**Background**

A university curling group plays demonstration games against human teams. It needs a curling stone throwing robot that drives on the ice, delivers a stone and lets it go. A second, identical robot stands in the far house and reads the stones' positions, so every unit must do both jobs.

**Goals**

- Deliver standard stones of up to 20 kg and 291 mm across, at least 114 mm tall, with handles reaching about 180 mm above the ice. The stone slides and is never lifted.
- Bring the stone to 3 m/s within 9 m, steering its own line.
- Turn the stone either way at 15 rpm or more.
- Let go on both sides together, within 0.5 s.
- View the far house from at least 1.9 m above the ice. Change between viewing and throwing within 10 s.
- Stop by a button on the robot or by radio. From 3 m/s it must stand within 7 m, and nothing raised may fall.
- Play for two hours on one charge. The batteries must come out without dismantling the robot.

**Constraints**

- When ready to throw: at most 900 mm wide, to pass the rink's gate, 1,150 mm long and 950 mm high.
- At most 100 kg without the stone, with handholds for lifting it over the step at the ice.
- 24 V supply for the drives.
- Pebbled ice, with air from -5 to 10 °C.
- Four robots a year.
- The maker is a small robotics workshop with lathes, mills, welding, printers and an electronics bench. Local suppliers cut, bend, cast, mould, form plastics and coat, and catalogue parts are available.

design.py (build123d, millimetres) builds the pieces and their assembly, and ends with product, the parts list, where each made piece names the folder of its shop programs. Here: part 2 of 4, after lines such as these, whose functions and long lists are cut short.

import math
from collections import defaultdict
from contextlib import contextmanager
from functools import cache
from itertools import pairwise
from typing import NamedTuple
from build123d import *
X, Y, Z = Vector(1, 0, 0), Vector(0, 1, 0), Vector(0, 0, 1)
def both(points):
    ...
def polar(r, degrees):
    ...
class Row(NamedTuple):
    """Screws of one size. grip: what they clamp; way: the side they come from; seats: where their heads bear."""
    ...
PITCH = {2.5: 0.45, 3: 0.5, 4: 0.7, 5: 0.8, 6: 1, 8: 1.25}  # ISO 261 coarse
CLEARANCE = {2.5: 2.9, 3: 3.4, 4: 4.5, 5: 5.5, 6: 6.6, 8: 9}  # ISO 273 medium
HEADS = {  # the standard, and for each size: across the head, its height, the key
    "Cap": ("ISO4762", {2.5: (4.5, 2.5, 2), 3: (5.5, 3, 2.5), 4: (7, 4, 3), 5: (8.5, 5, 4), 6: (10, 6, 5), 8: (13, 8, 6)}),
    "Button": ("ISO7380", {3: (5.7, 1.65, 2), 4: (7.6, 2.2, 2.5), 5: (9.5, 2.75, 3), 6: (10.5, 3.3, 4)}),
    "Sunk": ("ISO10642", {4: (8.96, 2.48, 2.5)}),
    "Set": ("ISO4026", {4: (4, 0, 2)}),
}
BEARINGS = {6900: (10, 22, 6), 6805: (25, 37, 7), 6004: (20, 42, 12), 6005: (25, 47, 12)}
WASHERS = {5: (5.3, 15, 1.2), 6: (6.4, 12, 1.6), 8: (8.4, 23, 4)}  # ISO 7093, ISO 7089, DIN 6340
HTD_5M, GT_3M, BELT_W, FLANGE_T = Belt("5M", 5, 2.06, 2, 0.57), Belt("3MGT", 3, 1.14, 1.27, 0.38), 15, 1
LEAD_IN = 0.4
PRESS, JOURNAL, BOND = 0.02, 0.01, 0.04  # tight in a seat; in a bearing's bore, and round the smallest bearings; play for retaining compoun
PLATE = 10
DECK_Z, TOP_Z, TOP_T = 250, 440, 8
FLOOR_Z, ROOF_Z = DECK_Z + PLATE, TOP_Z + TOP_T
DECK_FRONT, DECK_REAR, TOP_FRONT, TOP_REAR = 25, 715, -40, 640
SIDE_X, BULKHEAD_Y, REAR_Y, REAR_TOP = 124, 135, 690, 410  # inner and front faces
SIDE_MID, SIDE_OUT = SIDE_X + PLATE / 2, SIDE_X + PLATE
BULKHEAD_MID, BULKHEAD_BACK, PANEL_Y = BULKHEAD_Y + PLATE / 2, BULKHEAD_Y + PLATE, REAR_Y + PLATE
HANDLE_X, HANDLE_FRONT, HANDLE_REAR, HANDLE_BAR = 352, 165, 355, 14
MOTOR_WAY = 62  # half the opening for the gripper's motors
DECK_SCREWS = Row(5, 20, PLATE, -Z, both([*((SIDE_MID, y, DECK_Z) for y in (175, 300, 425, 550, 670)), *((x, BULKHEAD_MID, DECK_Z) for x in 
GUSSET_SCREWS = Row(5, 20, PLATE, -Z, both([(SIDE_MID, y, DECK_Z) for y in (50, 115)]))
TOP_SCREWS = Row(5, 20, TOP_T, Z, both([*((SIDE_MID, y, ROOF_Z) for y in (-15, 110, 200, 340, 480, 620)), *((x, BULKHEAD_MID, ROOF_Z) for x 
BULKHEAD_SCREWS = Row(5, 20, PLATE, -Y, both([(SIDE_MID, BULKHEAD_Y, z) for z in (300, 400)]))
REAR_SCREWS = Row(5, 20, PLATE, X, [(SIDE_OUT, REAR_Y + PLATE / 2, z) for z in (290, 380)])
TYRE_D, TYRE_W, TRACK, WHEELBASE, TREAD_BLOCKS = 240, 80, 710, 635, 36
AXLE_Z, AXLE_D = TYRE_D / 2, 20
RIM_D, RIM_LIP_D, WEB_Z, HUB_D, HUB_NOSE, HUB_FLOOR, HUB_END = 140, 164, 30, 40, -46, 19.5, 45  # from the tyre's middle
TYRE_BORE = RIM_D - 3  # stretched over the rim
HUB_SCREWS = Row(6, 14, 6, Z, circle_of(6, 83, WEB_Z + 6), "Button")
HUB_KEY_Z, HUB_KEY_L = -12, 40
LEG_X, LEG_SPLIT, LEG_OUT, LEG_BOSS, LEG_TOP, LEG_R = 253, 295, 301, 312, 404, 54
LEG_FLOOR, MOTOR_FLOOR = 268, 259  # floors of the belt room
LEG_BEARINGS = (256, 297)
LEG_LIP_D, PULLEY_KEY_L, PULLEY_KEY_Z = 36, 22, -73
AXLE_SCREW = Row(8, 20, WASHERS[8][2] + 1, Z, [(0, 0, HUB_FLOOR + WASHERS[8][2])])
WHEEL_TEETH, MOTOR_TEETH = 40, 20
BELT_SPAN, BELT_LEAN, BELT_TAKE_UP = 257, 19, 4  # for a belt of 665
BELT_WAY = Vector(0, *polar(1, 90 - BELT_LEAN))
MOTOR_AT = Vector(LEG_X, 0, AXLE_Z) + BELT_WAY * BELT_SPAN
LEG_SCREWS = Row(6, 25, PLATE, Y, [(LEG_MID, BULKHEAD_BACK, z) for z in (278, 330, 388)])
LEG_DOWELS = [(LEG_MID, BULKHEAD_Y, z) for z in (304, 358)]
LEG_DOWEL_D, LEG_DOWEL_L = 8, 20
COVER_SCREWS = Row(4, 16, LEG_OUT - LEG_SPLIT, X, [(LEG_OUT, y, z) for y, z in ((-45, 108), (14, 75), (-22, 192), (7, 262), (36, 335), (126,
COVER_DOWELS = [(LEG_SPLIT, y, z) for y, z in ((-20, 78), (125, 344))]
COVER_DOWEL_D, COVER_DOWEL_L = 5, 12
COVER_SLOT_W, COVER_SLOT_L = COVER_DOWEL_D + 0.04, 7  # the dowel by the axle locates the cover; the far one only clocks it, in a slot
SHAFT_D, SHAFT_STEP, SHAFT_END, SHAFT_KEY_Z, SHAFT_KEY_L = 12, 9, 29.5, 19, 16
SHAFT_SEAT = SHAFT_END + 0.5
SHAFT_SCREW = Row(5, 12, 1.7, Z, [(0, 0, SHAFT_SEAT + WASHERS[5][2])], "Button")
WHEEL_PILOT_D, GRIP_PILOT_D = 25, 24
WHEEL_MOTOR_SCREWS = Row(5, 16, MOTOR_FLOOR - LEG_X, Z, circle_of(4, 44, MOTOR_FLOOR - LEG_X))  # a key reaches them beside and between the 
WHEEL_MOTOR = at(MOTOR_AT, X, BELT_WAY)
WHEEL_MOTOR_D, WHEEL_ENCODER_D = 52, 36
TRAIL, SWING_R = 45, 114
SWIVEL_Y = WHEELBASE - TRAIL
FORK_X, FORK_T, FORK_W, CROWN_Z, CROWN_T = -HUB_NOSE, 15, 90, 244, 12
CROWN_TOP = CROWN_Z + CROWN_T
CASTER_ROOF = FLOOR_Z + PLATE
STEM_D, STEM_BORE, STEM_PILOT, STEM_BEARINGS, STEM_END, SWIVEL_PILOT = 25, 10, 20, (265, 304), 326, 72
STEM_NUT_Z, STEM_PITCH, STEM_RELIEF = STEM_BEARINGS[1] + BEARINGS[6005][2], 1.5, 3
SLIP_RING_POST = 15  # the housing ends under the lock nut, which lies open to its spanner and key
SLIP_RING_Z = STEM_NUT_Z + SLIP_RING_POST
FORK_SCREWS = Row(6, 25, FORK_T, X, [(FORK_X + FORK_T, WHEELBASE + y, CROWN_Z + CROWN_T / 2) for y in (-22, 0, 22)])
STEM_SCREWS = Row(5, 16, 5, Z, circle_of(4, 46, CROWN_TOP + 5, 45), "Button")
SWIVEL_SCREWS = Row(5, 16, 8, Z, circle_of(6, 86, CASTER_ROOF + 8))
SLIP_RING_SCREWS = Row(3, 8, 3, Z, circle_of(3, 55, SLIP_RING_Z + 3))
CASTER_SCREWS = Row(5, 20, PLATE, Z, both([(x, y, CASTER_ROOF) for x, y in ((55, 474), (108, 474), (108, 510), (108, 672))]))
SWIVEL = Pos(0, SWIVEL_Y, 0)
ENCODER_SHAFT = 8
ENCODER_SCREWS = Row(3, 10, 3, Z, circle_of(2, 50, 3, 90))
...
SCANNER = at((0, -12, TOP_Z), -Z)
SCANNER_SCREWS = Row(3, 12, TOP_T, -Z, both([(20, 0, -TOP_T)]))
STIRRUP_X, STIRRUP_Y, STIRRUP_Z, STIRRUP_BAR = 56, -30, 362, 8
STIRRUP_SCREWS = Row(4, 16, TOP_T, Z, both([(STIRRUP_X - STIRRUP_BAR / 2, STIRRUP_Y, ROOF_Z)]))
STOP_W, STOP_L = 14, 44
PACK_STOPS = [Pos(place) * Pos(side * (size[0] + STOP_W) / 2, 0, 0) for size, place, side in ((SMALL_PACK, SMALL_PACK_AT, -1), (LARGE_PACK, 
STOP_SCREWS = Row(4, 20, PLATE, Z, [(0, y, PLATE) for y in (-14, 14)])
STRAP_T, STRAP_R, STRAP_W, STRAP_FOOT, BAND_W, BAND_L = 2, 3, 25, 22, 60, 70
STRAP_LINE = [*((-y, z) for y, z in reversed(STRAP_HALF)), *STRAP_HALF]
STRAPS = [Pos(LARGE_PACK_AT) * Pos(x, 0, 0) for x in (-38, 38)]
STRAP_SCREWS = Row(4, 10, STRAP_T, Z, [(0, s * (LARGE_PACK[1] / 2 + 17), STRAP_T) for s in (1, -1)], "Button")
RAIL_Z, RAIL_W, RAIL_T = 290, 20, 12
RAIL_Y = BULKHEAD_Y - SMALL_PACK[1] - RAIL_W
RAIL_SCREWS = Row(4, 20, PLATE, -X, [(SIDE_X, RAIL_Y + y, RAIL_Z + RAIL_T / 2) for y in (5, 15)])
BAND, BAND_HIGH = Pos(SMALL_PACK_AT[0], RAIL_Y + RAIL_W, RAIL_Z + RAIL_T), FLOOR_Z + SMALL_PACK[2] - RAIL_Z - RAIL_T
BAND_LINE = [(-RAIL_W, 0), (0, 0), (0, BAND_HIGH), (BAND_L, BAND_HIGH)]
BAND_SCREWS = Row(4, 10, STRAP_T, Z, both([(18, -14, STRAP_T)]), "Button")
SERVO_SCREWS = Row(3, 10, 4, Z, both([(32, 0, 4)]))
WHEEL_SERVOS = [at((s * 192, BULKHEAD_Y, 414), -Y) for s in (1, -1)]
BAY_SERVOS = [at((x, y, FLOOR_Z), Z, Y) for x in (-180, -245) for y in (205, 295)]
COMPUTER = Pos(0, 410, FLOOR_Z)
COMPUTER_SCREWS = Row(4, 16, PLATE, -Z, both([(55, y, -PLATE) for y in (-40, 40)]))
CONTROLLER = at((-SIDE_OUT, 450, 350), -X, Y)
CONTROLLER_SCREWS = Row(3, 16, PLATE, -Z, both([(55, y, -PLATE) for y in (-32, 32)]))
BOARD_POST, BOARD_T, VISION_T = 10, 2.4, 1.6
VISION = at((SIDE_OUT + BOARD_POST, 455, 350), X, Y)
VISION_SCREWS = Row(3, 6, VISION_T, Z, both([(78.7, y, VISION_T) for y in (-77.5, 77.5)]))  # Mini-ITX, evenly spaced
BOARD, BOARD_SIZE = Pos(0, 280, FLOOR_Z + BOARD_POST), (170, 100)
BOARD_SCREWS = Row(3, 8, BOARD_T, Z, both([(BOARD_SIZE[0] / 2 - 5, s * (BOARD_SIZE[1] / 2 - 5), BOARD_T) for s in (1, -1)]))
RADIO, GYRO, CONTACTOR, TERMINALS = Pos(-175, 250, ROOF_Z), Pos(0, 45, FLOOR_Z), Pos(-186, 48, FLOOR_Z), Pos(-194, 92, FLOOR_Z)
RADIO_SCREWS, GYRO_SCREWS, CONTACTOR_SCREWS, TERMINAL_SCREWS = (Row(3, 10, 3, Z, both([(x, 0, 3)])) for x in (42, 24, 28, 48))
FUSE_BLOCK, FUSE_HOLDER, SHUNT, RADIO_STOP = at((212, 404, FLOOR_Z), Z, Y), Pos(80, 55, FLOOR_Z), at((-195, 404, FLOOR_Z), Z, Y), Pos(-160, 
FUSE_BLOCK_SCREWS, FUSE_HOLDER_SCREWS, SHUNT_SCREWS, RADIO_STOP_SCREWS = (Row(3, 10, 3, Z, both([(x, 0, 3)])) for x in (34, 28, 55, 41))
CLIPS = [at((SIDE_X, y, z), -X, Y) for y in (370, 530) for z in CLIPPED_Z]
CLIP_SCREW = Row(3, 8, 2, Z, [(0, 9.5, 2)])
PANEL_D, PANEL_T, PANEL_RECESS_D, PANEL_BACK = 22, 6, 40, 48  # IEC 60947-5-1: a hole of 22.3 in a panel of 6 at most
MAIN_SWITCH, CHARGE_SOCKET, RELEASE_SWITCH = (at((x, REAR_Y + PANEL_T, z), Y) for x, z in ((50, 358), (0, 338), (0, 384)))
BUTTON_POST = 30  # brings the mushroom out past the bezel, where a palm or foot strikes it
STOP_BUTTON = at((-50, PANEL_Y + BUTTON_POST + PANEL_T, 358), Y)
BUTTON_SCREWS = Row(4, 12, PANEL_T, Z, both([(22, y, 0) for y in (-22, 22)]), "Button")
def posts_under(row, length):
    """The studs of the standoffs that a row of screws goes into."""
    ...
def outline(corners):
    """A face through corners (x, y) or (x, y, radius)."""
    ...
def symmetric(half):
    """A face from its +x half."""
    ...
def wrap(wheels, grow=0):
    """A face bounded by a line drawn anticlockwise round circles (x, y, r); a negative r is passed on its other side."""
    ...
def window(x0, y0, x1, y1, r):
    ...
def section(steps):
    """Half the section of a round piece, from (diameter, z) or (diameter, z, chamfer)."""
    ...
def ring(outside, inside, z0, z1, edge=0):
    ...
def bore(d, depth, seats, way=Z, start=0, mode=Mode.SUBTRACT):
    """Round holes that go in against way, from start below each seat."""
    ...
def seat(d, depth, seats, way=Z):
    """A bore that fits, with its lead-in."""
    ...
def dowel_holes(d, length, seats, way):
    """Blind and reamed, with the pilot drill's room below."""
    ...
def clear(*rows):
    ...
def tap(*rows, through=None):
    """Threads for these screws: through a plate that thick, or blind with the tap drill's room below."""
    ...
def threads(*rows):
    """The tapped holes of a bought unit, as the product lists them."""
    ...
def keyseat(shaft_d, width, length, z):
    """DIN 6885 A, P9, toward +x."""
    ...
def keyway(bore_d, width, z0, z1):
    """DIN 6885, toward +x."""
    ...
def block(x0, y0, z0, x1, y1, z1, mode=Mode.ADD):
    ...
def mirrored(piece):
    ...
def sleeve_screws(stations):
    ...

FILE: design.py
# ================================================================ frame
def make_deck():
    with BuildPart() as deck:
        with BuildSketch(Plane.XY.offset(DECK_Z)):
            add(symmetric([(LEG_X - 1, DECK_FRONT, 3), (LEG_X - 1, BULKHEAD_Y + 0.5), (292, BULKHEAD_Y + 0.5, 3), (292, HANDLE_FRONT, 4), (HANDLE_X, HANDLE_FRONT, 24),
                           (HANDLE_X, HANDLE_REAR, 24), (280, HANDLE_REAR, 8), (SIDE_OUT + 1, 625, 30), (SIDE_OUT + 1, DECK_REAR, 10)]))
            for s in (1, -1):
                add(window(s * 296, HANDLE_FRONT + HANDLE_BAR, s * (HANDLE_X - HANDLE_BAR), HANDLE_REAR - HANDLE_BAR, 10), mode=Mode.SUBTRACT)
            add(window(-MOTOR_WAY, 100, MOTOR_WAY, 220, 12), mode=Mode.SUBTRACT)
            with Locations((0, SWIVEL_Y)):
                Circle(SWING_R, mode=Mode.SUBTRACT)
        extrude(amount=PLATE)
        bore(BUSH_BODY + 0.5, PLATE, [b.position for b in DECK_BUSHES])
        bore(12, PLATE, [(x, y, FLOOR_Z) for x, y, _ in PEDESTAL_SCREWS.seats if y > DECK_FRONT])  # a driver reaches the pedestal's screws here
        clear(DECK_SCREWS, GUSSET_SCREWS, FLANK_POST_SCREWS, COMPUTER_SCREWS.moved(COMPUTER))
        tap(CASTER_SCREWS, posts_under(BOARD_SCREWS, BOARD_POST).moved(BOARD), GYRO_SCREWS.moved(GYRO), CONTACTOR_SCREWS.moved(CONTACTOR), TERMINAL_SCREWS.moved(TERMINALS),
            *(BUSH_SCREWS.moved(p) for p in DECK_BUSHES), *(STRAP_SCREWS.moved(p) for p in STRAPS), *(STOP_SCREWS.moved(p) for p in PACK_STOPS),
            *(SERVO_SCREWS.moved(p) for p in BAY_SERVOS), FUSE_BLOCK_SCREWS.moved(FUSE_BLOCK), FUSE_HOLDER_SCREWS.moved(FUSE_HOLDER), SHUNT_SCREWS.moved(SHUNT), through=PLATE)
    return deck.part


def make_top_plate():
    with BuildPart() as top:
        with BuildSketch(Plane.XY.offset(TOP_Z)):
            add(symmetric([(30, -80, 6), (30, TOP_FRONT, 6), (165, TOP_FRONT, 12), (255, 25, 30), (270, 140, 80), (262, 345, 200), (222, 485, 200), (146, TOP_REAR, 12)]))
            for opening in ((-95, 175, 95, 335), (-95, 365, 95, 555), (150, 165, 240, 315), (150, 375, 205, 470), (-205, 375, -150, 470)):
                add(window(*opening, 14), mode=Mode.SUBTRACT)
            for point, d in ((NECK_WAY, NECK_WAY_D), (CAMERA_WAY, CAMERA_WAY_D)):
                with Locations(point):
                    Circle(d / 2, mode=Mode.SUBTRACT)
        extrude(amount=TOP_T)
        clear(TOP_SCREWS, PEDESTAL_SCREWS, STIRRUP_SCREWS, SCANNER_SCREWS.moved(SCANNER), REST_SCREW)
        tap(HOLDER_SCREWS, RADIO_SCREWS.moved(RADIO), RADIO_STOP_SCREWS.moved(RADIO_STOP), posts_under(NOSE_POSTS, NOSE_POST_L), through=TOP_T)
        bore(4, TOP_T, both([(x, y, ROOF_Z) for x, y, _ in SHELL_POSTS]))
        bore(LEG_DOWEL_D, TOP_T, PEDESTAL_DOWELS)
    return top.part


def make_side_plate():
    """Both sides take the same plate, so it has the holes for either board."""
    with BuildPart() as side:
        with BuildSketch(Plane.YZ.offset(SIDE_X)):
            add(outline([(BULKHEAD_BACK, FLOOR_Z), (PANEL_Y + 5, FLOOR_Z), (PANEL_Y + 5, REAR_TOP, 6), (TOP_REAR, TOP_Z), (BULKHEAD_BACK, TOP_Z)]))
            for opening in ((178, 290, 355, 410), (415, 300, 485, 400), (555, 295, 650, 395)):
                add(window(*opening, 14), mode=Mode.SUBTRACT)
        extrude(amount=PLATE)
        tap(DECK_SCREWS, TOP_SCREWS, BULKHEAD_SCREWS)
        clear(REAR_SCREWS, FLANK_EAR_SCREWS, CONTROLLER_SCREWS.moved(CONTROLLER).on(-1))
        tap(posts_under(VISION_SCREWS, BOARD_POST).moved(VISION), *(CLIP_SCREW.moved(p) for p in CLIPS), through=PLATE)
    return side.part


def make_gusset():
    with BuildPart() as gusset:
        with BuildSketch(Plane.YZ.offset(SIDE_X)):
            add(outline([(DECK_FRONT, FLOOR_Z), (BULKHEAD_Y, FLOOR_Z), (BULKHEAD_Y, 284), (48, 284, 10), (8, 416, 10), (BULKHEAD_Y, 416), (BULKHEAD_Y, TOP_Z), (-36, TOP_Z), (-36, 420, 8), (8, 290, 8)]))
        extrude(amount=PLATE)
        tap(GUSSET_SCREWS, TOP_SCREWS)
        clear(RAIL_SCREWS)
    return gusset.part


def make_bulkhead():
    with BuildPart() as bulkhead:
        with BuildSketch(Plane.XZ.offset(-BULKHEAD_BACK)):
            add(symmetric([(MOTOR_WAY, 325, 14), (MOTOR_WAY, FLOOR_Z), (LEG_SPLIT, FLOOR_Z), (LEG_SPLIT, LEG_TOP, 6), (266, TOP_Z)]))
            for opening in ((-105, 350, 105, 412), (148, 282, 236, 318), (-236, 282, -148, 318)):
                add(window(*opening, 12), mode=Mode.SUBTRACT)
        extrude(amount=PLATE)
        tap(DECK_SCREWS, TOP_SCREWS)
        clear(BULKHEAD_SCREWS, LEG_SCREWS, LEG_SCREWS.on(-1))
        bore(LEG_DOWEL_D, PLATE, both(LEG_DOWELS), -Y)
        tap(*(SERVO_SCREWS.moved(p) for p in WHEEL_SERVOS), through=PLATE)
    return bulkhead.part


def make_rear_plate():
    with BuildPart() as rear:
        block(-SIDE_X, REAR_Y, FLOOR_Z, SIDE_X, PANEL_Y, REAR_TOP)
        seats = [p.position for p in (MAIN_SWITCH, CHARGE_SOCKET, RELEASE_SWITCH)]
        bore(PANEL_D + 0.3, PANEL_T, seats, Y)
        bore(PANEL_RECESS_D, PLATE - PANEL_T, seats, -Y)
        bore(PANEL_D + 0.3, PLATE, [STOP_BUTTON.position], Y, BUTTON_POST + PANEL_T)
        tap(DECK_SCREWS, REAR_SCREWS, REAR_SCREWS.on(-1))
        tap(posts_under(BEZEL_SCREWS, BEZEL_Y - PANEL_Y), posts_under(BUTTON_SCREWS, BUTTON_POST).moved(STOP_BUTTON), through=PLATE)
    return rear.part


def make_button_plate():
    with BuildPart() as plate:
        with BuildSketch():
            RectangleRounded(58, 58, 7)
            Circle((PANEL_D + 0.3) / 2, mode=Mode.SUBTRACT)
        extrude(amount=-PANEL_T)
        clear(BUTTON_SCREWS)
    return plate.part


def make_scanner_stirrup():
    inner = STIRRUP_X - STIRRUP_BAR
    with BuildPart() as stirrup:
        with BuildSketch(Plane.XZ.offset(-STIRRUP_Y)):
            add(symmetric([(STIRRUP_X, STIRRUP_Z, 4), (STIRRUP_X, TOP_Z), (inner, TOP_Z), (inner, STIRRUP_Z + STIRRUP_BAR - 1, 2)]))
        extrude(amount=PLATE / 2, both=True)
        tap(STIRRUP_SCREWS)
    return stirrup.part


def make_pack_rail():
    with BuildPart() as rail:
        block(SIDE_OUT, RAIL_Y, RAIL_Z, LEG_X - 1, RAIL_Y + RAIL_W, RAIL_Z + RAIL_T)
        tap(RAIL_SCREWS)
        tap(BAND_SCREWS.moved(BAND), through=RAIL_T)
    return rail.part


def make_pack_stop():
    with BuildPart() as stop:
        with BuildSketch():
            RectangleRounded(STOP_W, STOP_L, 3)
        extrude(amount=PLATE)
        clear(STOP_SCREWS)
    return stop.part


def bent_strip(corners, width):
    """Strap sheet along a line of (y, z) corners, which lies to the left of it."""
    points, near, far = [Vector(c) for c in corners], [], []
    lefts = [Z.cross((b - a).normalized()) for a, b in pairwise(points)]
    for k, p in enumerate(points):
        before, after = lefts[max(k - 1, 0)], lefts[min(k, len(lefts) - 1)]
        turn, q = before.cross(after).Z, p + (before + after) * STRAP_T / (1 + before.dot(after))
        near.append((p.X, p.Y, *([STRAP_R + STRAP_T * (turn > 0)] if turn else [])))
        far.append((q.X, q.Y, *([STRAP_R + STRAP_T * (turn < 0)] if turn else [])))
    extrude(Plane.YZ * outline(near + far[::-1]), width / 2, both=True)


def make_pack_strap():
    with BuildPart() as strap:
        bent_strip(STRAP_LINE, STRAP_W)
        clear(STRAP_SCREWS)
    return strap.part


def make_pack_band():
    with BuildPart() as band:
        bent_strip(BAND_LINE, BAND_W)
        clear(BAND_SCREWS)
    return band.part


# ================================================================ legs and wheels
def leg_outline():
    return wrap([(0, AXLE_Z, LEG_R), (BULKHEAD_Y - 12, FLOOR_Z + 6, 12), (BULKHEAD_Y - 4, LEG_TOP - 4, 4), (76, LEG_TOP - 26, 26)])


@cache
def make_left_leg():
    motor, half_way = (MOTOR_AT.Y, MOTOR_AT.Z), Vector(0, 0, AXLE_Z) + BELT_WAY * 62
    screws = WHEEL_MOTOR_SCREWS.moved(WHEEL_MOTOR)
    with BuildPart() as leg:
        extrude(Plane.YZ.offset(LEG_X) * leg_outline(), LEG_SPLIT - LEG_X)
        extrude(Plane.YZ.offset(LEG_FLOOR) * wrap([(0, AXLE_Z, 39), (*motor, 30)]), LEG_SPLIT - LEG_FLOOR, mode=Mode.SUBTRACT)
        extrude(Plane.YZ.offset(MOTOR_FLOOR) * wrap([(half_way.Y, half_way.Z, 30), (*motor, 29)]), LEG_SPLIT - MOTOR_FLOOR, mode=Mode.SUBTRACT)
        seat(BEARINGS[6004][1] - PRESS, LEG_FLOOR - LEG_BEARINGS[0], [(LEG_FLOOR, 0, AXLE_Z)], X)
        bore(LEG_LIP_D, LEG_FLOOR - LEG_X, [(LEG_FLOOR, 0, AXLE_Z)], X)
        with BuildSketch(Plane.YZ.offset(LEG_X)):  # the motor slides to tension the belt
            with Locations(motor):
                SlotCenterToCenter(BELT_TAKE_UP, WHEEL_PILOT_D + 0.2, rotation=90 - BELT_LEAN)
            with Locations([(s.Y, s.Z) for s in screws.seats]):
                SlotCenterToCenter(BELT_TAKE_UP, CLEARANCE[screws.size], rotation=90 - BELT_LEAN)
        extrude(amount=MOTOR_FLOOR - LEG_X, mode=Mode.SUBTRACT)
        tap(LEG_SCREWS, COVER_SCREWS)
        dowel_holes(LEG_DOWEL_D, LEG_DOWEL_L, LEG_DOWELS, Y)
        dowel_holes(COVER_DOWEL_D, COVER_DOWEL_L, COVER_DOWELS, X)
    return leg.part


def make_right_leg():
    return mirrored(make_left_leg())


@cache
def make_left_leg_cover():
    near, far = map(Vector, COVER_DOWELS)
    with BuildPart() as cover:
        extrude(Plane.YZ.offset(LEG_SPLIT) * leg_outline(), LEG_OUT - LEG_SPLIT)
        bore(60, LEG_BOSS - LEG_OUT, [(LEG_BOSS, 0, AXLE_Z)], X, mode=Mode.ADD)
        seat(BEARINGS[6004][1] - PRESS, LEG_BEARINGS[1] + BEARINGS[6004][2] - LEG_SPLIT, [(LEG_SPLIT, 0, AXLE_Z)], -X)
        bore(LEG_LIP_D, LEG_BOSS - LEG_SPLIT, [(LEG_BOSS, 0, AXLE_Z)], X)
        clear(COVER_SCREWS)
        bore(COVER_DOWEL_D, LEG_OUT - LEG_SPLIT, [near], -X)
        with BuildSketch(Plane(far, x_dir=far - near, z_dir=X)):
            SlotOverall(COVER_SLOT_L, COVER_SLOT_W)
        extrude(amount=LEG_OUT - LEG_SPLIT, mode=Mode.SUBTRACT)
    return cover.part


def make_right_leg_cover():
    return mirrored(make_left_leg_cover())


def make_drive_axle():
    """From the tyre's middle. One end screw clamps hub, bearings and pulley against its head."""
    head, journal, end = LEG_BEARINGS[0] - TRACK / 2, LEG_FLOOR - TRACK / 2, HUB_FLOOR - 1
    with BuildPart() as axle:
        revolve(section([(0, head - 3), (26, head - 3, 0.5), (26, head), (AXLE_D + JOURNAL, head), (AXLE_D + JOURNAL, journal), (AXLE_D, journal + 1), (AXLE_D, end, 1), (0, end)]))
        keyseat(AXLE_D, 6, HUB_KEY_L, HUB_KEY_Z)
        keyseat(AXLE_D, 6, PULLEY_KEY_L, PULLEY_KEY_Z)
        tap(AXLE_SCREW)
    return axle.part


def make_wheel_hub():
    flange = WEB_Z + HUB_SCREWS.grip
    with BuildPart() as hub:  # its nose bears on the inner ring alone, and widens at once to keep a wall over the keyway
        revolve(section([(AXLE_D + 0.02, HUB_NOSE, 0.5), (27, HUB_NOSE), (27, HUB_NOSE + 0.5), (36, HUB_NOSE + 5), (HUB_D - 0.04, HUB_NOSE + 5, 1), (HUB_D - 0.04, WEB_Z), (100, WEB_Z, 0.5), (100, flange, 0.5),
                         (66, flange), (66, HUB_END, 2), (30, HUB_END, 1), (30, HUB_FLOOR), (AXLE_D + 0.02, HUB_FLOOR)]))
        keyway(AXLE_D, 6, HUB_NOSE, HUB_FLOOR)
        clear(HUB_SCREWS)
    return hub.part


def make_wheel_rim():
    with BuildPart() as rim:
        revolve(section([(130, -36, 1), (RIM_D, -36, 2), (RIM_D, 35), (RIM_LIP_D, 35), (RIM_LIP_D, 39, 1), (132, 39, 1), (116, WEB_Z), (HUB_D, WEB_Z, LEAD_IN), (HUB_D, WEB_Z - 8), (130, WEB_Z - 8)]))
        tap(HUB_SCREWS, through=8)
    return rim.part


# ================================================================ caster
def make_caster_plate():
    with BuildPart() as plate:
        extrude(Pos(0, 0, FLOOR_Z) * window(1 - SIDE_X, 464, SIDE_X - 1, REAR_Y - 4, 8), PLATE)
        seat(SWIVEL_PILOT, PLATE, [(0, SWIVEL_Y, CASTER_ROOF)])
        clear(CASTER_SCREWS)
        tap(SWIVEL_SCREWS.moved(SWIVEL), through=PLATE)
    return plate.part


def make_swivel_housing():
    (low, high), seat_d, width, flange = STEM_BEARINGS, BEARINGS[6005][1] - PRESS, BEARINGS[6005][2], CASTER_ROOF + SWIVEL_SCREWS.grip
    with BuildPart() as housing:
        revolve(section([(seat_d, low, LEAD_IN), (SWIVEL_PILOT - 0.04, low, 0.5), (SWIVEL_PILOT - 0.04, CASTER_ROOF), (100, CASTER_ROOF, 0.5), (100, flange, 0.5), (64, flange), (64, STEM_NUT_Z, 0.5),
                         (seat_d, STEM_NUT_Z, LEAD_IN), (seat_d, high), (41, high), (41, low + width), (seat_d, low + width)]))
        clear(SWIVEL_SCREWS)
        tap(posts_under(SLIP_RING_SCREWS, SLIP_RING_POST))
    return housing.part


def make_caster_stem():
    flange, relief = CROWN_TOP + STEM_SCREWS.grip, STEM_NUT_Z - STEM_RELIEF
    with BuildPart() as stem:
        revolve(section([(STEM_BORE, CROWN_TOP - 4, 0.5), (STEM_PILOT - 0.04, CROWN_TOP - 4, 0.5), (STEM_PILOT - 0.04, CROWN_TOP), (60, CROWN_TOP, 0.5), (60, flange, 0.5), (31, flange), (31, STEM_BEARINGS[0]),
                         (STEM_D, STEM_BEARINGS[0]), (STEM_D, relief), (STEM_D - 2.4, relief), (STEM_D - 2.4, STEM_NUT_Z), (STEM_D, STEM_NUT_Z), (STEM_D, STEM_END, 1), (STEM_BORE, STEM_END, 0.5)]))
        clear(STEM_SCREWS)
    return stem.part


def make_fork_crown():
    with BuildPart() as crown:
        extrude(Pos(0, 0, CROWN_Z) * symmetric([(FORK_X, SWIVEL_Y - 36, 30), (FORK_X, WHEELBASE + FORK_W / 2, 3)]), CROWN_T)
        bore(STEM_PILOT, CROWN_T, [(0, SWIVEL_Y, CROWN_TOP)])
        tap(STEM_SCREWS.moved(SWIVEL), through=CROWN_T)
        tap(FORK_SCREWS, FORK_SCREWS.on(-1))
    return crown.part


def make_fork_cheek():
    """About the axle, with its bearing seat at z = 0; the holes suit either side."""
    top = CROWN_TOP - AXLE_Z
    with BuildPart() as cheek:
        extrude(wrap([(0, 0, 34), (FORK_W / 2 - 4, top - 4, 4), (4 - FORK_W / 2, top - 4, 4)]), FORK_T)
        seat(BEARINGS[6004][1] - PRESS, BEARINGS[6004][2], [(0, 0, 0)], -Z)
        bore(LEG_LIP_D, FORK_T, [(0, 0, FORK_T)])
        bore(CLEARANCE[FORK_SCREWS.size], FORK_T, [(y - WHEELBASE, z - AXLE_Z, FORK_T) for _, y, z in FORK_SCREWS.seats])
        tap(ENCODER_SCREWS.moved(Pos(0, 0, FORK_T)), through=FORK_T)
    return cheek.part

def make_caster_axle():
    end, stub, d = FORK_X + BEARINGS[6004][2], FORK_X + FORK_T + 18, AXLE_D + JOURNAL
    with BuildPart() as axle:
        revolve(section([(0, -stub), (ENCODER_SHAFT, -stub, 0.5), (ENCODER_SHAFT, -end), (d, -end, 0.8), (d, HUB_FLOOR), (26, HUB_FLOOR), (26, FORK_X), (d, FORK_X), (d, end, 0.8), (0, end)]))
        keyseat(AXLE_D, 6, HUB_KEY_L, HUB_KEY_Z)
    return axle.part


# ================================================================ gripper
def gripper_plate(z, way):
    """Outline, bearing seats (which open toward way) and tensioner slots, which both plates share."""
    shafts, face = [*both([PIVOT, BELL]), (GEAR_X, GEAR_Y)], z + GRIP_T * (way.Z > 0)
    with BuildSketch(Plane.XY.offset(z)) as plan:
        add(symmetric([(PIVOT[0], 58), (GRIP_HALF - 1, PIVOT[1]), (GRIP_HALF - 1, GRIP_REAR, 14)]))
        with Locations(both([PIVOT, BELL])):
            Circle(GRIP_EAR)
        with Locations((0, STONE_HELD_Y)):
            Circle(STONE_D / 2 + 14, mode=Mode.SUBTRACT)
        with Locations(both([TENSIONER])):
            SlotCenterToCenter(TENSION_TRAVEL, CLEARANCE[4], mode=Mode.SUBTRACT)
    extrude(plan.sketch, GRIP_T)
    seat(BEARINGS[6900][1] - JOURNAL, BEARINGS[6900][2], [(*p, face) for p in shafts], way)
    bore(GRIP_LIP_D, GRIP_T, [(*p, face) for p in shafts], way)
    clear(REAR_POST_FEET)


def make_lower_gripper_plate():
    with BuildPart() as plate:
        gripper_plate(GRIP_LOW, Z)
        clear(LOWER_PIN_SCREWS)
        bore(12, GRIP_T, both([(CRANK_PIN.X, CRANK_PIN.Y, GRIP_FLOOR)]))  # a driver reaches the crank pins here
    return plate.part


def make_upper_gripper_plate():
    with BuildPart() as plate:
        gripper_plate(GRIP_HIGH, -Z)
        bore(GRIP_PILOT_D + 0.05, GRIP_T, [GRIP_MOTOR.position, SPIN_MOTOR.position])
        clear(UPPER_PIN_SCREWS, FRONT_POST_FEET, GRIP_MOTOR_SCREWS.moved(GRIP_MOTOR), GRIP_MOTOR_SCREWS.moved(SPIN_MOTOR))
        tap(ENCODER_SCREWS.moved(GRIP_SENSOR), GUARD_SCREWS, through=GRIP_T)
    return plate.part


@cache
def make_arm_plate():
    """Under the left arm and, turned over, on top of the right one."""
    ends = [(0, 0, GRIP_T), (*ARM_TIP, GRIP_T)]
    with BuildPart() as plate:
        extrude(wrap([(0, 0, ARM_END_R), (-PIVOT[0], STONE_HELD_Y - PIVOT[1], -STONE_D / 2 - 5), (*ARM_TIP, ARM_END_R), (86, -184, 10), (50, -20, 10)]), GRIP_T)
        seat(BEARINGS[6900][1] - JOURNAL, BEARINGS[6900][2], ends)
        bore(GRIP_LIP_D, GRIP_T, ends)
        clear(LOWER_ARM_SCREWS.moved(Pos(0, 0, -ARM_LOW)))
        with BuildSketch():  # the idlers slide along the pulleys' centre line to tension the belt, so its runs stay 8 apart at the teeth
            with Locations(ARM_IDLERS):
                SlotCenterToCenter(ARM_IDLER_TRAVEL, CLEARANCE[4], rotation=X.get_signed_angle(ARM_WAY, Z))
        extrude(amount=GRIP_T, mode=Mode.SUBTRACT)
        bore(5, GRIP_T, [(*ARM_PIN, GRIP_T)])  # the link pin's thread; its key passes through the same hole in the other plate
    return plate.part


def make_mirrored_arm_plate():
    return mirrored(make_arm_plate())


def roller_shaft(shoulder, end):
    top = ROLLER_Z + ROLLER_H
    with BuildPart() as shaft:
        revolve(section([(0, ROLLER_Z), (ROLLER_CORE, ROLLER_Z, 1), (ROLLER_CORE, top, 1), (13, top), (13, shoulder), (ROLLER_SHAFT, shoulder), (ROLLER_SHAFT, end - 0.3, 0.5), (0, end - 0.3)]))
        block(ROLLER_FLAT, -10, PULLEY_SET_Z - 6, 10, 10, PULLEY_SET_Z + 6, Mode.SUBTRACT)
        tap(roller_screw(end))
    return shaft.part


def roller_screw(end):
    return Row(6, 12, WASHERS[6][2] + 0.3, Z, [(0, 0, end + WASHERS[6][2])], "Button")


def make_pivot_shaft():
    return roller_shaft(GRIP_FLOOR - BEARINGS[6900][2], GRIP_HIGH + BEARINGS[6900][2])


def make_tip_shaft():
    return roller_shaft(ARM_FLOOR - BEARINGS[6900][2], ARM_HIGH + BEARINGS[6900][2])


def make_roller():
    """Polyurethane, bonded to its shaft."""
    with BuildPart() as roller:
        revolve(section([(ROLLER_CORE + 0.1, ROLLER_Z, 0.5), (ROLLER_D, ROLLER_Z, 3), (ROLLER_D, ROLLER_Z + ROLLER_H, 3), (ROLLER_CORE + 0.1, ROLLER_Z + ROLLER_H, 0.5)]))
    return roller.part


def sleeve_of(outside, inside, length):
    with BuildPart() as piece:
        revolve(ring(outside, inside, 0, length, 0.3))
    return piece.part


def make_bearing_spacer():
    return sleeve_of(13, ROLLER_SHAFT + 0.2, 4)


def make_stem_spacer():
    return sleeve_of(31, STEM_D + 0.2, STEM_BEARINGS[1] - STEM_BEARINGS[0] - BEARINGS[6005][2])


def make_plate_spacer():
    return sleeve_of(14, CLEARANCE[6], GRIP_HIGH - GRIP_FLOOR)


def pillar(d, length, size, engaged):
    """A round post with a thread in each end."""
    with BuildPart() as post:
        revolve(ring(d, 0, 0, length, 0.4))
        tap(Row(size, engaged, 0, -Z, [(0, 0, 0)]), Row(size, engaged, 0, Z, [(0, 0, length)]))
    return post.part


def make_long_pin():
    return pillar(PIN_D, GRIP_HIGH - GRIP_FLOOR, 4, 8)


def make_short_pin():
    return pillar(PIN_D, ARM_HIGH - ARM_FLOOR, 4, 8)


def make_front_post():
    return pillar(POST_D, FRONT_POST_TOP - GRIP_TOP, 6, 12)


def make_rear_post():
    """Its step ends the gripper's way up, and the washer on its head the way down."""
    step_z, top = REAR_POST_STEP - GRIP_TOP, REAR_POST_TOP - GRIP_TOP
    with BuildPart() as post:
        revolve(section([(0, 0), (16, 0, 0.4), (16, step_z, 0.4), (POST_D, step_z), (POST_D, top, 0.5), (0, top)]))
        tap(REAR_POST_FEET.moved(Pos(-REAR_POST[0], -REAR_POST[1], -GRIP_TOP)), POST_HEAD.moved(Pos(0, 0, top)))
    return post.part


def make_post_bush():
    with BuildPart() as bush:
        revolve(section([(POST_D + 0.1, -BUSH_L, 0.5), (BUSH_BODY, -BUSH_L, 0.5), (BUSH_BODY, 0), (36, 0), (36, BUSH_FLANGE, 0.5), (POST_D + 0.1, BUSH_FLANGE, 0.5)]))
        clear(BUSH_SCREWS)
        bore(4, 5, [(0, -BUSH_BODY / 2, BUSH_SET_Z)], -Y)
    return bush.part


def make_cross_bar():
    """Ties the front posts, and is the grip by which the gripper is lifted to its height."""
    with BuildPart() as bar:
        extrude(Pos(0, FRONT_POST[1], BAR_Z) * window(-110, -19, 110, 19, 6), BAR_T)
        bore(BUSH_BODY + 0.5, BAR_T, [b.position for b in BAR_BUSHES])
        tap(*(BUSH_SCREWS.moved(p) for p in BAR_BUSHES), through=BAR_T)
    return bar.part


def make_grip_gear():
    """From the gearmotor's face, along its shaft."""
    pitch_r, pressure = GEAR_X, math.radians(20)
    base_r, root_r, tip_r = pitch_r * math.cos(pressure), pitch_r - 1.25 * GEAR_MODULE, pitch_r + GEAR_MODULE

    def half_tooth(r):
        angle = math.acos(min(base_r / r, 1))
        return math.degrees((math.pi * GEAR_MODULE / 2 - GEAR_BACKLASH) / (2 * pitch_r) + math.tan(pressure) - pressure - math.tan(angle) + angle)

    edges, step = [], 360 / GEAR_TEETH
    for k in range(GEAR_TEETH):
        up, down = ([polar(r, k * step + s * half_tooth(r)) for r in (root_r, base_r, pitch_r, tip_r)] for s in (-1, 1))
        edges += [Edge.make_line(*up[:2]), Edge.make_three_point_arc(*up[1:]), Edge.make_line(up[3], down[3]), Edge.make_three_point_arc(*down[:0:-1]), Edge.make_line(down[1], down[0]),
                  Edge.make_line(down[0], polar(root_r, (k + 1) * step - half_tooth(root_r)))]
    with BuildPart() as gear:
        extrude(Pos(0, 0, SHAFT_SEAT - GEAR_FACE) * Face(Wire(edges)), GEAR_FACE, dir=Z)
        revolve(section([(0, SHAFT_STEP), (GEAR_HUB - 0.04, SHAFT_STEP, 0.5), (GEAR_HUB - 0.04, SHAFT_SEAT), (0, SHAFT_SEAT)]))
        seat(SHAFT_D, SHAFT_SEAT, [(0, 0, SHAFT_SEAT)])
        keyway(SHAFT_D, 4, SHAFT_STEP, SHAFT_SEAT)
        clear(CRANK_SCREWS)
    return gear.part


def make_gear_crank():
    with BuildPart() as crank:
        extrude(Pos(0, 0, SHAFT_SEAT - GEAR_FACE) * wrap([(0, 0, 22), (0, -CRANK_R, 8)]), -GRIP_T)
        bore(GEAR_HUB, GRIP_T, [(0, 0, SHAFT_SEAT - GEAR_FACE)])
        bore(5, GRIP_T, [(0, -CRANK_R, SHAFT_SEAT - GEAR_FACE)])
        tap(CRANK_SCREWS, through=GRIP_T)
    return crank.part


def make_gear_shaft():
    """From the gripper's top face, downward, like the gearmotor's shaft beside it."""
    floor, width, journal = GRIP_TOP - GRIP_FLOOR, BEARINGS[6900][2], ROLLER_SHAFT + JOURNAL
    with BuildPart() as shaft:
        revolve(section([(0, -18), (ENCODER_SHAFT, -18, 0.5), (ENCODER_SHAFT, GRIP_T - width), (ROLLER_SHAFT, GRIP_T - width, 0.4), (ROLLER_SHAFT, GRIP_T), (SHAFT_D + PRESS, GRIP_T, 0.4), (SHAFT_D + PRESS, SHAFT_SEAT),
                         (16, SHAFT_SEAT), (16, floor - 2), (13, floor - 2), (13, floor), (journal, floor), (journal, floor + width, 0.5), (0, floor + width)]))
        keyseat(SHAFT_D, 4, SHAFT_KEY_L, SHAFT_KEY_Z)
    return shaft.part


def make_bell_crank():
    with BuildPart() as crank:
        with BuildSketch():
            add(wrap([(0, 0, 17), (BELL_OUT, 0, 8)]))
            add(wrap([(0, 0, 17), (0, BELL_IN, 8)]))
        extrude(amount=GRIP_T)
        bore(BELL_BORE, GRIP_T, [(0, 0, GRIP_T)])
        bore(5, GRIP_T, [(BELL_OUT, 0, GRIP_T), (0, BELL_IN, GRIP_T)])
    return crank.part


def make_bell_spindle():
    width, journal = BEARINGS[6900][2], ROLLER_SHAFT + JOURNAL
    with BuildPart() as spindle:
        revolve(section([(0, GRIP_FLOOR - width), (journal, GRIP_FLOOR - width, 0.5), (journal, GRIP_FLOOR), (13, GRIP_FLOOR), (13, GRIP_FLOOR + 2), (24, GRIP_FLOOR + 2, 0.5), (24, ARM_HIGH, 0.5),
                         (BELL_BORE + 2 * PRESS, ARM_HIGH), (BELL_BORE + 2 * PRESS, GRIP_HIGH, 0.7), (ROLLER_SHAFT, GRIP_HIGH), (ROLLER_SHAFT, GRIP_HIGH + width, 0.5), (0, GRIP_HIGH + width)]))
    return spindle.part


def link(length):
    with BuildPart() as bar:
        extrude(wrap([(0, 0, LINK_W / 2), (length, 0, LINK_W / 2)]), GRIP_T)
        bore(BUSH_D, GRIP_T, [(0, 0, GRIP_T), (length, 0, GRIP_T)])
    return bar.part


def make_short_link():
    return link((BELL_PIN_IN - CRANK_PIN).length)


def make_long_link():
    return link((ARM_LINK_PIN - BELL_PIN_OUT).length)


def make_motor_guard():
    with BuildPart() as guard:
        with BuildSketch(Plane.XY.offset(GRIP_TOP)):
            for r, mode in ((GUARD_R, Mode.ADD), (GUARD_R - 2, Mode.SUBTRACT)):
                add(symmetric([(r, GUARD_Y - r, r - 0.5), (r, 212 + GUARD_R - r)]), mode=mode)
        extrude(amount=DECK_Z - GRIP_TOP - 2)
        for x, y, _ in GUARD_SCREWS.seats:
            extrude(Pos(x, y, GRIP_TOP) * window(-9, -9, 9, 9, 1), GUARD_SCREWS.grip)
        clear(GUARD_SCREWS)
    return guard.part


# ================================================================ neck
def drive_housing(reducer):
    """Its nose reaches into the flexspline, with the seal that keeps the grease from motor and brake."""
    back, seat_d, width, front = 2 * CHEEK_X, BEARINGS[6805][1] - PRESS, BEARINGS[6805][2], DRIVE_BEARINGS[0]
    spigot, seal_z = reducer.flexspline - 0.04, front - SEAL_W - 0.5
    flange = [(reducer.outside, REDUCER_BACK, 0.5), (reducer.outside, 44, 0.5), (HOUSING_D, 44)] if reducer.outside > HOUSING_D else [(HOUSING_D, REDUCER_BACK, 0.5)]
    with BuildPart() as housing:
        revolve(section([(SEAL_LIP_D, NOSE_Z), (46, NOSE_Z, 0.5), (46, REDUCER_BACK - 2), (spigot, REDUCER_BACK - 2, 0.5), (spigot, REDUCER_BACK), *flange, (HOUSING_D, back, 0.5), (MOUNT_PILOT - 0.04, back),
                         (MOUNT_PILOT - 0.04, back + 2, 0.4), (CAP_D, back + 2, LEAD_IN), (CAP_D, CAP_Z), (STATOR_D, CAP_Z, LEAD_IN), (STATOR_D, STATOR_Z), (STATOR_D - 4, STATOR_Z), (STATOR_D - 4, front + width),
                         (seat_d, front + width, LEAD_IN), (seat_d, front), (SEAL_D, front, LEAD_IN), (SEAL_D, seal_z), (SEAL_LIP_D, seal_z)]))
        tap(reducer.ring_screws, MOUNT_SCREWS, CAP_SCREWS)
    return housing.part


def make_base_housing():
    return drive_housing(BASE_REDUCER)


def make_drive_housing():
    return drive_housing(ELBOW_REDUCER)


def make_drive_cap():
    seat_d, lip = BEARINGS[6805][1] + FLOAT_PLAY, CAP_Z + BEARINGS[6805][2] + END_FLOAT
    with BuildPart() as cap:
        revolve(section([(seat_d, CAP_Z, LEAD_IN), (CAP_D - 0.04, CAP_Z, 0.5), (CAP_D - 0.04, BRAKE_Z, 0.3), (33, BRAKE_Z), (33, lip), (seat_d, lip)]))
        clear(CAP_SCREWS)
        tap(BRAKE_SCREWS, through=BRAKE_Z - CAP_Z)
        bore(8, BRAKE_Z - CAP_Z, [(*STATOR_LEAD, BRAKE_Z)])
    return cap.part


def make_rotor_shaft():
    (front, rear), journal, width, end = DRIVE_BEARINGS, BEARINGS[6805][0] + JOURNAL, BEARINGS[6805][2], ROTOR_END_D - BOND
    with BuildPart() as shaft:
        revolve(section([(CABLE_TUBE_D + 1, 0.5), (end, 0.5, 0.5), (end, 16), (journal, 16, 0.3), (journal, front + width), (28.5, front + width), (28.5, ROTOR_Z), (ROTOR_SEAT, ROTOR_Z), (ROTOR_SEAT, rear, 0.3),
                         (journal, rear), (journal, BRAKE_Z + 1, 0.3), (end, BRAKE_Z + 1), (end, DRIVE_END, 0.4), (CABLE_TUBE_D + 1, DRIVE_END)]))
    return shaft.part


def make_cable_tube():
    """Turns with the output, and keeps the cables off the rotor shaft; their plugs pass its bore."""
    with BuildPart() as tube:
        revolve(section([(CABLE_BORE, -6, 1.5), (36, -6, 0.5), (36, -3), (SEAL_D - BOND, -3), (SEAL_D - BOND, -0.2, 0.4), (CABLE_TUBE_D, -0.2), (CABLE_TUBE_D, DRIVE_END, 0.3), (CABLE_BORE, DRIVE_END, 0.5)]))
    return tube.part


def make_tube_clamp():
    with BuildPart() as clamp:
        with BuildSketch(Plane.XZ):
            add(outline([(-CHEEK_X, -CLAMP_H / 2, 2), (CLAMP_LUG, -CLAMP_H / 2, 3), (CLAMP_LUG, CLAMP_H / 2, 3), (-CHEEK_X, CLAMP_H / 2, 2)]))
        extrude(amount=CLAMP_L / 2, both=True)
        seat(TUBE_D, CLAMP_L, [(0, CLAMP_L / 2, 0)], Y)
        block(0, -CLAMP_L / 2, -CLAMP_SLIT / 2, CLAMP_LUG, CLAMP_L / 2, CLAMP_SLIT / 2, Mode.SUBTRACT)
        clear(CLAMP_SCREWS)
        bore(9.5, CLAMP_H / 2, CLAMP_SCREWS.seats, -Z)
        tap(CLAMP_SCREWS, through=CLAMP_H / 2 - CLAMP_SLIT / 2)
        tap(CLAMP_BOLTS, LUG_SCREWS, HOOD_SCREWS)
        dowel_holes(CLAMP_DOWEL_D, CLAMP_DOWEL_L, CLAMP_DOWELS, -X)
        bore(CLAMP_DOWEL_D, CROSS_PIN_L, [(-CHEEK_X, 0, 0)], -X)
    return clamp.part


def neck_tube(ends, stations, pin_sides):
    with BuildPart() as tube:
        bore(TUBE_D, ends[1] - ends[0], [(0, ends[1], 0)], Y, mode=Mode.ADD)
        bore(TUBE_D - 2 * TUBE_WALL, ends[1] - ends[0], [(0, ends[1], 0)], Y)
        tap(sleeve_screws(stations), through=TUBE_WALL + 1)
        for y, side in zip((ends[0] + CLAMP_L / 2, ends[1] - CLAMP_L / 2), pin_sides):
            bore(CLAMP_DOWEL_D, CROSS_PIN_L, [(side * CHEEK_X, y, 0)], X * side)
    return tube.part


def make_lower_tube():
    return neck_tube(LOWER_TUBE, LOWER_SLEEVE_SCREWS, (-1, 1))


def make_upper_tube():
    return neck_tube(UPPER_TUBE, UPPER_SLEEVE_SCREWS, (-1, -1))


def cheek(wheels, side, clamp, drive_screws, cover_screws):
    """A plate from a neck drive to a tube's clamp: on the output (-1) or behind the housing (1)."""
    face, toward = side * CHEEK_X, clamp.position
    with BuildPart() as plate:
        extrude(Plane.YZ.offset(face) * wrap(wheels), CHEEK_T, dir=X * side)
        seat(MOUNT_PILOT if side > 0 else OUTPUT_PILOT, CHEEK_T, [(face, 0, 0)], X * -side)
        bore(CABLE_HOLE_D, CHEEK_T, [(face, math.copysign(CABLE_HOLE_AT, toward.Y), toward.Z)], X * -side)
        clear(drive_screws.moved(DRIVE), CLAMP_BOLTS.moved(clamp))
        bore(CLAMP_DOWEL_D, CHEEK_T, [(clamp * Pos(p)).position for p in CLAMP_DOWELS], X * -side)
        tap(cover_screws, through=CHEEK_T)
    return plate.part


def cranked_wheels(r, level):
    far, near, out = -CLAMP_AT - CLAMP_L / 2 + 6, LINK_OFFSET - CHEEK_HALF, LINK_OFFSET + CHEEK_HALF
    return [(x, level * z, radius) for x, z, radius in ((0, 0, r), (-25, out - 20, 20), (far, out - 6, 6), (far, near + 6, 6), (-r - 11, near - 10, -10))][::level]


def make_base_cheek():
    far = CLAMP_AT + CLAMP_L / 2 - 6
    return cheek([(0, 0, BASE_REDUCER.output / 2), (far, 6 - CHEEK_HALF, 6), (far, CHEEK_HALF - 6, 6)], -1, BASE_CLAMP, BASE_REDUCER.output_screws, BASE_CAP_SCREWS)


def make_elbow_cheek():
    return cheek(cranked_wheels(38, 1), -1, ELBOW_CLAMP, ELBOW_REDUCER.output_screws, ELBOW_CAP_SCREWS)


def make_knuckle():
    return cheek(cranked_wheels(PEDESTAL_R, -1), 1, KNUCKLE_CLAMP, MOUNT_SCREWS, KNUCKLE_CUP_SCREWS)


def make_pedestal():
    """About the base axis."""
    floor, to_base = ROOF_Z - BASE_Z, BASE.inverse()
    with BuildPart() as pedestal:
        with BuildSketch(Plane.YZ.offset(CHEEK_X)):
            Circle(PEDESTAL_R)
            Rectangle(2 * PEDESTAL_R, -floor, align=(Align.CENTER, Align.MAX))
        extrude(amount=CHEEK_T)
        block(FOOT_X, -PEDESTAL_R, floor, CHEEK_X, PEDESTAL_R, floor + FOOT_T)
        seat(MOUNT_PILOT, CHEEK_T, [(CHEEK_X, 0, 0)], -X)
        clear(MOUNT_SCREWS.moved(DRIVE))
        tap(PEDESTAL_CUP_SCREWS, through=CHEEK_T)
        tap(PEDESTAL_SCREWS.moved(to_base), through=FOOT_T)
        bore(LEG_DOWEL_D, FOOT_T, [Vector(p) - BASE.position for p in PEDESTAL_DOWELS], -Z)
    return pedestal.part


def make_rest_post():
    with BuildPart() as post:
        revolve(ring(REST_D, 0, 0, REST_TOP - ROOF_Z, 0.5))
        tap(REST_SCREW.moved(Pos(0, -REST_Y, -ROOF_Z)))
    return post.part


def make_head_bracket():
    with BuildPart() as bracket:
        extrude(Plane.YZ.offset(-CHEEK_X) * outline([(HEAD_CLAMP_Y + 19, UPPER_Z - CHEEK_HALF, 4), (HEAD_CLAMP_Y + 19, UPPER_Z + CHEEK_HALF, 4), (-182, UPPER_Z + CHEEK_HALF, 8), (-182, 622, 8), (-128, 604, 8), (-85, 604, 8), (-78, UPPER_Z - CHEEK_HALF, 4)]), -BRACKET_T)
        clear(BRACKET_BOLTS.moved(HEAD_CLAMP), FAR_CAMERA_SCREWS.moved(FAR_CAMERA), BLOCK_SCREWS.moved(NEAR_CAMERA))
        bore(CLAMP_DOWEL_D, BRACKET_T, [(HEAD_CLAMP * Pos(p)).position for p in CLAMP_DOWELS], X)
    return bracket.part


def make_camera_block():
    """Sets the near camera beside the far one; from that camera's front."""
    with BuildPart() as spacer:
        extrude(Plane.YZ.offset(-CAMERA_HALF) * window(-17, -38, 17, -2, 3), -CAMERA_BLOCK)
        clear(NEAR_CAMERA_SCREWS)
        bore(6.5, CAMERA_BLOCK, NEAR_CAMERA_SCREWS.seats, X)
        tap(BLOCK_SCREWS)
    return spacer.part


def make_camera_holder():
    _, front, axis_z = BODY_CAMERA.position
    screws = BODY_CAMERA_SCREWS.moved(BODY_CAMERA)
    with BuildPart() as holder:
        extrude(Pos(0, 0, ROOF_Z) * window(-23, front - 38, 23, front + 40, 3), HOLDER_SCREWS.grip)
        with BuildSketch(Plane.XZ.offset(38 - front)):
            with Locations((0, axis_z)):
                Circle(16)
                Rectangle(16, 20, align=(Align.CENTER, Align.MAX))
                Circle(8, mode=Mode.SUBTRACT)
        extrude(amount=-6)
        clear(HOLDER_SCREWS, screws)
        bore(6.5, 10, screws.seats, Z)
    return holder.part


# ================================================================ bought parts
@cache
def make_screw(head, size, length):
    across, high, key = HEADS[head][1][size]
    shank = [(0, -length), (size, -length, size / 10)]
    profile = {"Cap": [(size, 0), (across, 0), (across, high, size / 12), (0, high)],
               "Button": [(size, 0), (across, 0), (across, high / 6), (0.85 * across, high / 2), (0.45 * across, high), (0, high)],
               "Sunk": [(size, -high), (across, 0), (0, 0)], "Set": [(size, 0), (0, 0)]}[head]
    with BuildPart() as screw:
        revolve(section(shank + profile))
        with BuildSketch(Plane.XY.offset(profile[-1][1])):
            RegularPolygon(key / 2, 6, major_radius=False)
        extrude(amount=-0.4 * size, mode=Mode.SUBTRACT)
    return screw.part


def round_part(*sections):
    with BuildPart() as part:
        for half in sections:
            revolve(half)
    return part.part


def ring_gap(number):
    inside, outside, _ = BEARINGS[number]
    return inside + 0.32 * (outside - inside)


def make_inner_ring(number):
    inside, _, width = BEARINGS[number]
    return round_part(section([(inside, 0, 0.3), (ring_gap(number), 0), (ring_gap(number), width), (inside, width, 0.3)]))


def make_outer_ring(number):
    return round_part(ring(BEARINGS[number][1], ring_gap(number) + 0.5, 0, BEARINGS[number][2], 0.3))


def make_washer(inside, outside, thick):
    return round_part(ring(outside, inside, 0, thick))


def make_dowel(d, length):
    return round_part(ring(d, 0, 0, length, d / 10))


def make_key(width, length):
    """On its floor at x = 0."""
    with BuildPart() as key:
        with BuildSketch(Plane.YZ):
            SlotOverall(length, width, rotation=90)
        extrude(amount=width)
    return key.part


def make_standoff(size, length):
    with BuildPart() as standoff:
        with BuildSketch():
            RegularPolygon(HEADS["Cap"][1][size][0] / 2, 6, major_radius=False)
        extrude(amount=length)
        bore(size, 6, [(0, 0, 0)], mode=Mode.ADD)
        bore(size, 2 * size + 1, [(0, 0, length)])
    return standoff.part


def standoff_threads(size, length):
    return [{"male": True, "d": size, "pitch": PITCH[size], "from": (0, 0, 0), "to": (0, 0, -6)}, *threads(Row(size, 2 * size - 1, 0, Z, [(0, 0, length)]))]


def make_tyre():
    r, half = TYRE_D / 2, TYRE_W / 2
    crown = lambda z: TYRE_D - 3 * (z / 31) ** 2
    tread = [p for z in (-21, -7, 7, 21) for p in ((crown(z - 1.3), z - 1.3), (crown(z) - 8, z - 1), (crown(z) - 8, z + 1), (crown(z + 1.3), z + 1.3))]
    wall = [(TYRE_BORE, 35), (RIM_LIP_D + 2, 35), (RIM_LIP_D + 8, half), (200, half), (222, half - 2), (233, half - 5), (crown(31), 31)]
    with BuildPart() as tyre:
        revolve(section([*((d, -z) for d, z in wall), *tread[:8], (TYRE_D, 0), *tread[8:], *wall[::-1]]))
        with PolarLocations(r, TREAD_BLOCKS):
            with Locations((0, 0, half - 14), (0, 0, 14 - half)):
                Box(11, 4, 32, mode=Mode.SUBTRACT)
    return tyre.part


def tooth_tip(belt, teeth):
    return teeth * belt.pitch / math.pi / 2 - belt.line


def pulley(belt, teeth, z0, z1, flanges, hub_d, hub, bore_d):
    """Toothed from z0 to z1, with flanges from the heights given, on a hub that runs between two heights."""
    tip = tooth_tip(belt, teeth)
    with BuildSketch(Plane.XY.offset(z0)) as toothed:
        Circle(tip)
        with PolarLocations(tip - 0.3 * belt.tooth, teeth):
            Circle(0.3 * belt.pitch, mode=Mode.SUBTRACT)
    extrude(toothed.sketch, z1 - z0)
    for z in flanges:
        revolve(ring(2 * tip + 4, 0, z, z + FLANGE_T))
    revolve(ring(hub_d, 0, *hub))
    bore(bore_d, 100, [(0, 0, max(z1, hub[1]))])


def make_wheel_pulley():
    """Open toward the cover, so that the belt slides on."""
    span = LEG_BEARINGS[1] - LEG_FLOOR
    with BuildPart() as wheel:
        pulley(HTD_5M, WHEEL_TEETH, 3, span - 4, [3], 27, (0, span), AXLE_D)
        keyway(AXLE_D, 6, 0, span)
    return wheel.part


def shaft_pulley(belt, teeth, z0, z1, flanges):
    with BuildPart() as wheel:
        pulley(belt, teeth, z0, z1, flanges, 22, (SHAFT_STEP, z1), SHAFT_D)
        keyway(SHAFT_D, 4, SHAFT_STEP, SHAFT_SEAT)
        bore(17, z1 - SHAFT_SEAT, [(0, 0, z1)])
    return wheel.part


def make_motor_pulley():
    z0, z1 = LEG_FLOOR + 4 - LEG_X, LEG_BEARINGS[1] - 5 - LEG_X
    return shaft_pulley(HTD_5M, MOTOR_TEETH, z0, z1, [z0, z1 - FLANGE_T])


def make_spin_pulley():
    """Open below, so that it comes down into its belt with the gripper's top."""
    z0 = GRIP_TOP - ARM_HIGH
    return shaft_pulley(GT_3M, SPIN_TEETH, z0, GRIP_TOP - LANES_Z + 1, [z0])


PULLEY_SET = Row(4, 12, 0, X, [(ROLLER_FLAT + 12, 0, PULLEY_SET_Z)], "Set")


def make_roller_pulley():
    z0, z1 = ARM_FLOOR + 0.5, ARM_HIGH - 0.5
    with BuildPart() as wheel:
        pulley(GT_3M, SPIN_TEETH, z0, z1, [z0, LANES_Z - FLANGE_T / 2, z1 - FLANGE_T], 13, (ARM_FLOOR, ARM_HIGH), ROLLER_SHAFT)
        bore(4, 25, [(25, 0, PULLEY_SET_Z)], X)
    return wheel.part


def make_idler_roller():
    return round_part(ring(IDLER_D, IDLER_CORE + 0.2, 0.5, IDLER_L - 0.5, 0.4))


def make_idler_sleeve(length):
    return round_part(ring(IDLER_CORE, PIN_D + 0.1, 0, length, 0.3))


WHEEL_BELT = [(0, 0, tooth_tip(HTD_5M, WHEEL_TEETH)), (BELT_SPAN, 0, tooth_tip(HTD_5M, MOTOR_TEETH))]
ON_TEETH, ON_BACK = tooth_tip(GT_3M, SPIN_TEETH), -IDLER_D / 2 - GT_3M.back
ARM_BELT = [(0, 0, ON_TEETH), *((*p, ON_BACK) for p in ARM_IDLERS), (*ARM_TIP, ON_TEETH)]
SPIN_BELT_HALF = [(*GUIDE, ON_BACK), (*PIVOT, ON_TEETH), (*TENSIONER, ON_BACK)]
SPIN_BELT = [*SPIN_BELT_HALF, (0, SPIN_Y, ON_TEETH), *((-x, y, r) for x, y, r in reversed(SPIN_BELT_HALF))]


def make_belt(belt, wheels):
    # Drawn as its back, on the tips of the pulleys' teeth
    with BuildPart() as loop:
        extrude(wrap(wheels, belt.back), BELT_W, dir=Z)
        extrude(wrap(wheels), BELT_W, dir=Z, mode=Mode.SUBTRACT)
    return loop.part


def belt_length(belt, wheels):
    return belt.pitch * round(wrap(wheels, belt.line).outer_wire().length / belt.pitch)


def gearmotor_case(d, gear_l, motor_l, tail, pilot_d, screws):
    """Planetary gearhead and brushless motor; tail: diameter and length of what follows, brake or encoder."""
    back = -gear_l - motor_l
    steps = [(d, -gear_l, 0.5), (d - 2, -gear_l), (d - 2, back)]
    for across, length in tail:
        steps += [(across, back), (across, back := back - length, 1.5)]
    with BuildPart() as case:
        revolve(section([(16.2, 2), (pilot_d, 2, 0.3), (pilot_d, 0), (d, 0, 0.5), *steps, (0, back), (0, -12), (16.2, -12)]))
        tap(screws)
    return case.part


def make_wheel_motor():
    return gearmotor_case(WHEEL_MOTOR_D, 49, 70, [(WHEEL_MOTOR_D, 20), (WHEEL_ENCODER_D, 16)], WHEEL_PILOT_D, WHEEL_MOTOR_SCREWS)


def make_gripper_motor():
    return gearmotor_case(42, 60, 46, [(42, 16)], GRIP_PILOT_D, GRIP_MOTOR_SCREWS)

def make_motor_shaft():
    with BuildPart() as shaft:
        revolve(section([(0, -11.9), (16.1, -11.9), (16.1, SHAFT_STEP), (SHAFT_D, SHAFT_STEP), (SHAFT_D, SHAFT_END, 0.5), (0, SHAFT_END)]))
        keyseat(SHAFT_D, 4, SHAFT_KEY_L, SHAFT_KEY_Z)
        tap(SHAFT_SCREW)
    return shaft.part


def make_encoder_case():
    with BuildPart() as case:
        revolve(section([(16.1, 0), (40, 0), (40, 22, 2), (0, 22), (0, 19), (16.1, 19)]))
        with BuildSketch():
            SlotOverall(58, 10, rotation=90)
            Circle(10, mode=Mode.SUBTRACT)
        extrude(amount=ENCODER_SCREWS.grip)
        clear(ENCODER_SCREWS)
    return case.part


def make_encoder_hub():
    return round_part(ring(16, ENCODER_SHAFT, 2, 18.9))


def make_lock_nut():
    with BuildPart() as nut:
        revolve(section([(STEM_D, 0), (31, 0), (38, 2), (38, 9), (STEM_D, 9)]))
        with PolarLocations(19, 4):
            Box(4, 5, 20, mode=Mode.SUBTRACT)
        bore(2.5, 3, [(*polar(19, 45), 5.5)], Vector(polar(1, 45)))  # the socket of its locking screw
    return nut.part


def make_slip_ring():
    with BuildPart() as stator:
        revolve(section([(STEM_BORE + 0.1, 0), (64, 0), (64, 3), (22, 3), (22, 28, 1), (0, 28), (0, 20), (STEM_BORE + 0.1, 20)]))
        clear(SLIP_RING_SCREWS.moved(Pos(0, 0, -SLIP_RING_Z)))
    return stator.part


def make_slip_ring_rotor():
    return round_part(ring(STEM_BORE + 0.06, 0, -12, 19.9, 0.5))


def make_link_bush():
    return round_part(section([(LINK_PIN_D + 0.05, -0.8), (BUSH_D + 0.03, -0.8, 0.3), (BUSH_D + 0.03, GRIP_T), (12, GRIP_T), (12, GRIP_T + 0.9), (LINK_PIN_D + 0.05, GRIP_T + 0.9)]))


def make_link_pin():
    """ISO 7379 shoulder screw, from its shoulder; the thread points to -z."""
    with BuildPart() as pin:
        revolve(section([(0, -8), (5, -8, 0.5), (5, 0), (LINK_PIN_D, 0), (LINK_PIN_D, 10), (10, 10), (10, 14.5, 0.5), (0, 14.5)]))
        with BuildSketch(Plane.XY.offset(14.5)):
            RegularPolygon(1.5, 6, major_radius=False)
        extrude(amount=-2.5, mode=Mode.SUBTRACT)
    return pin.part
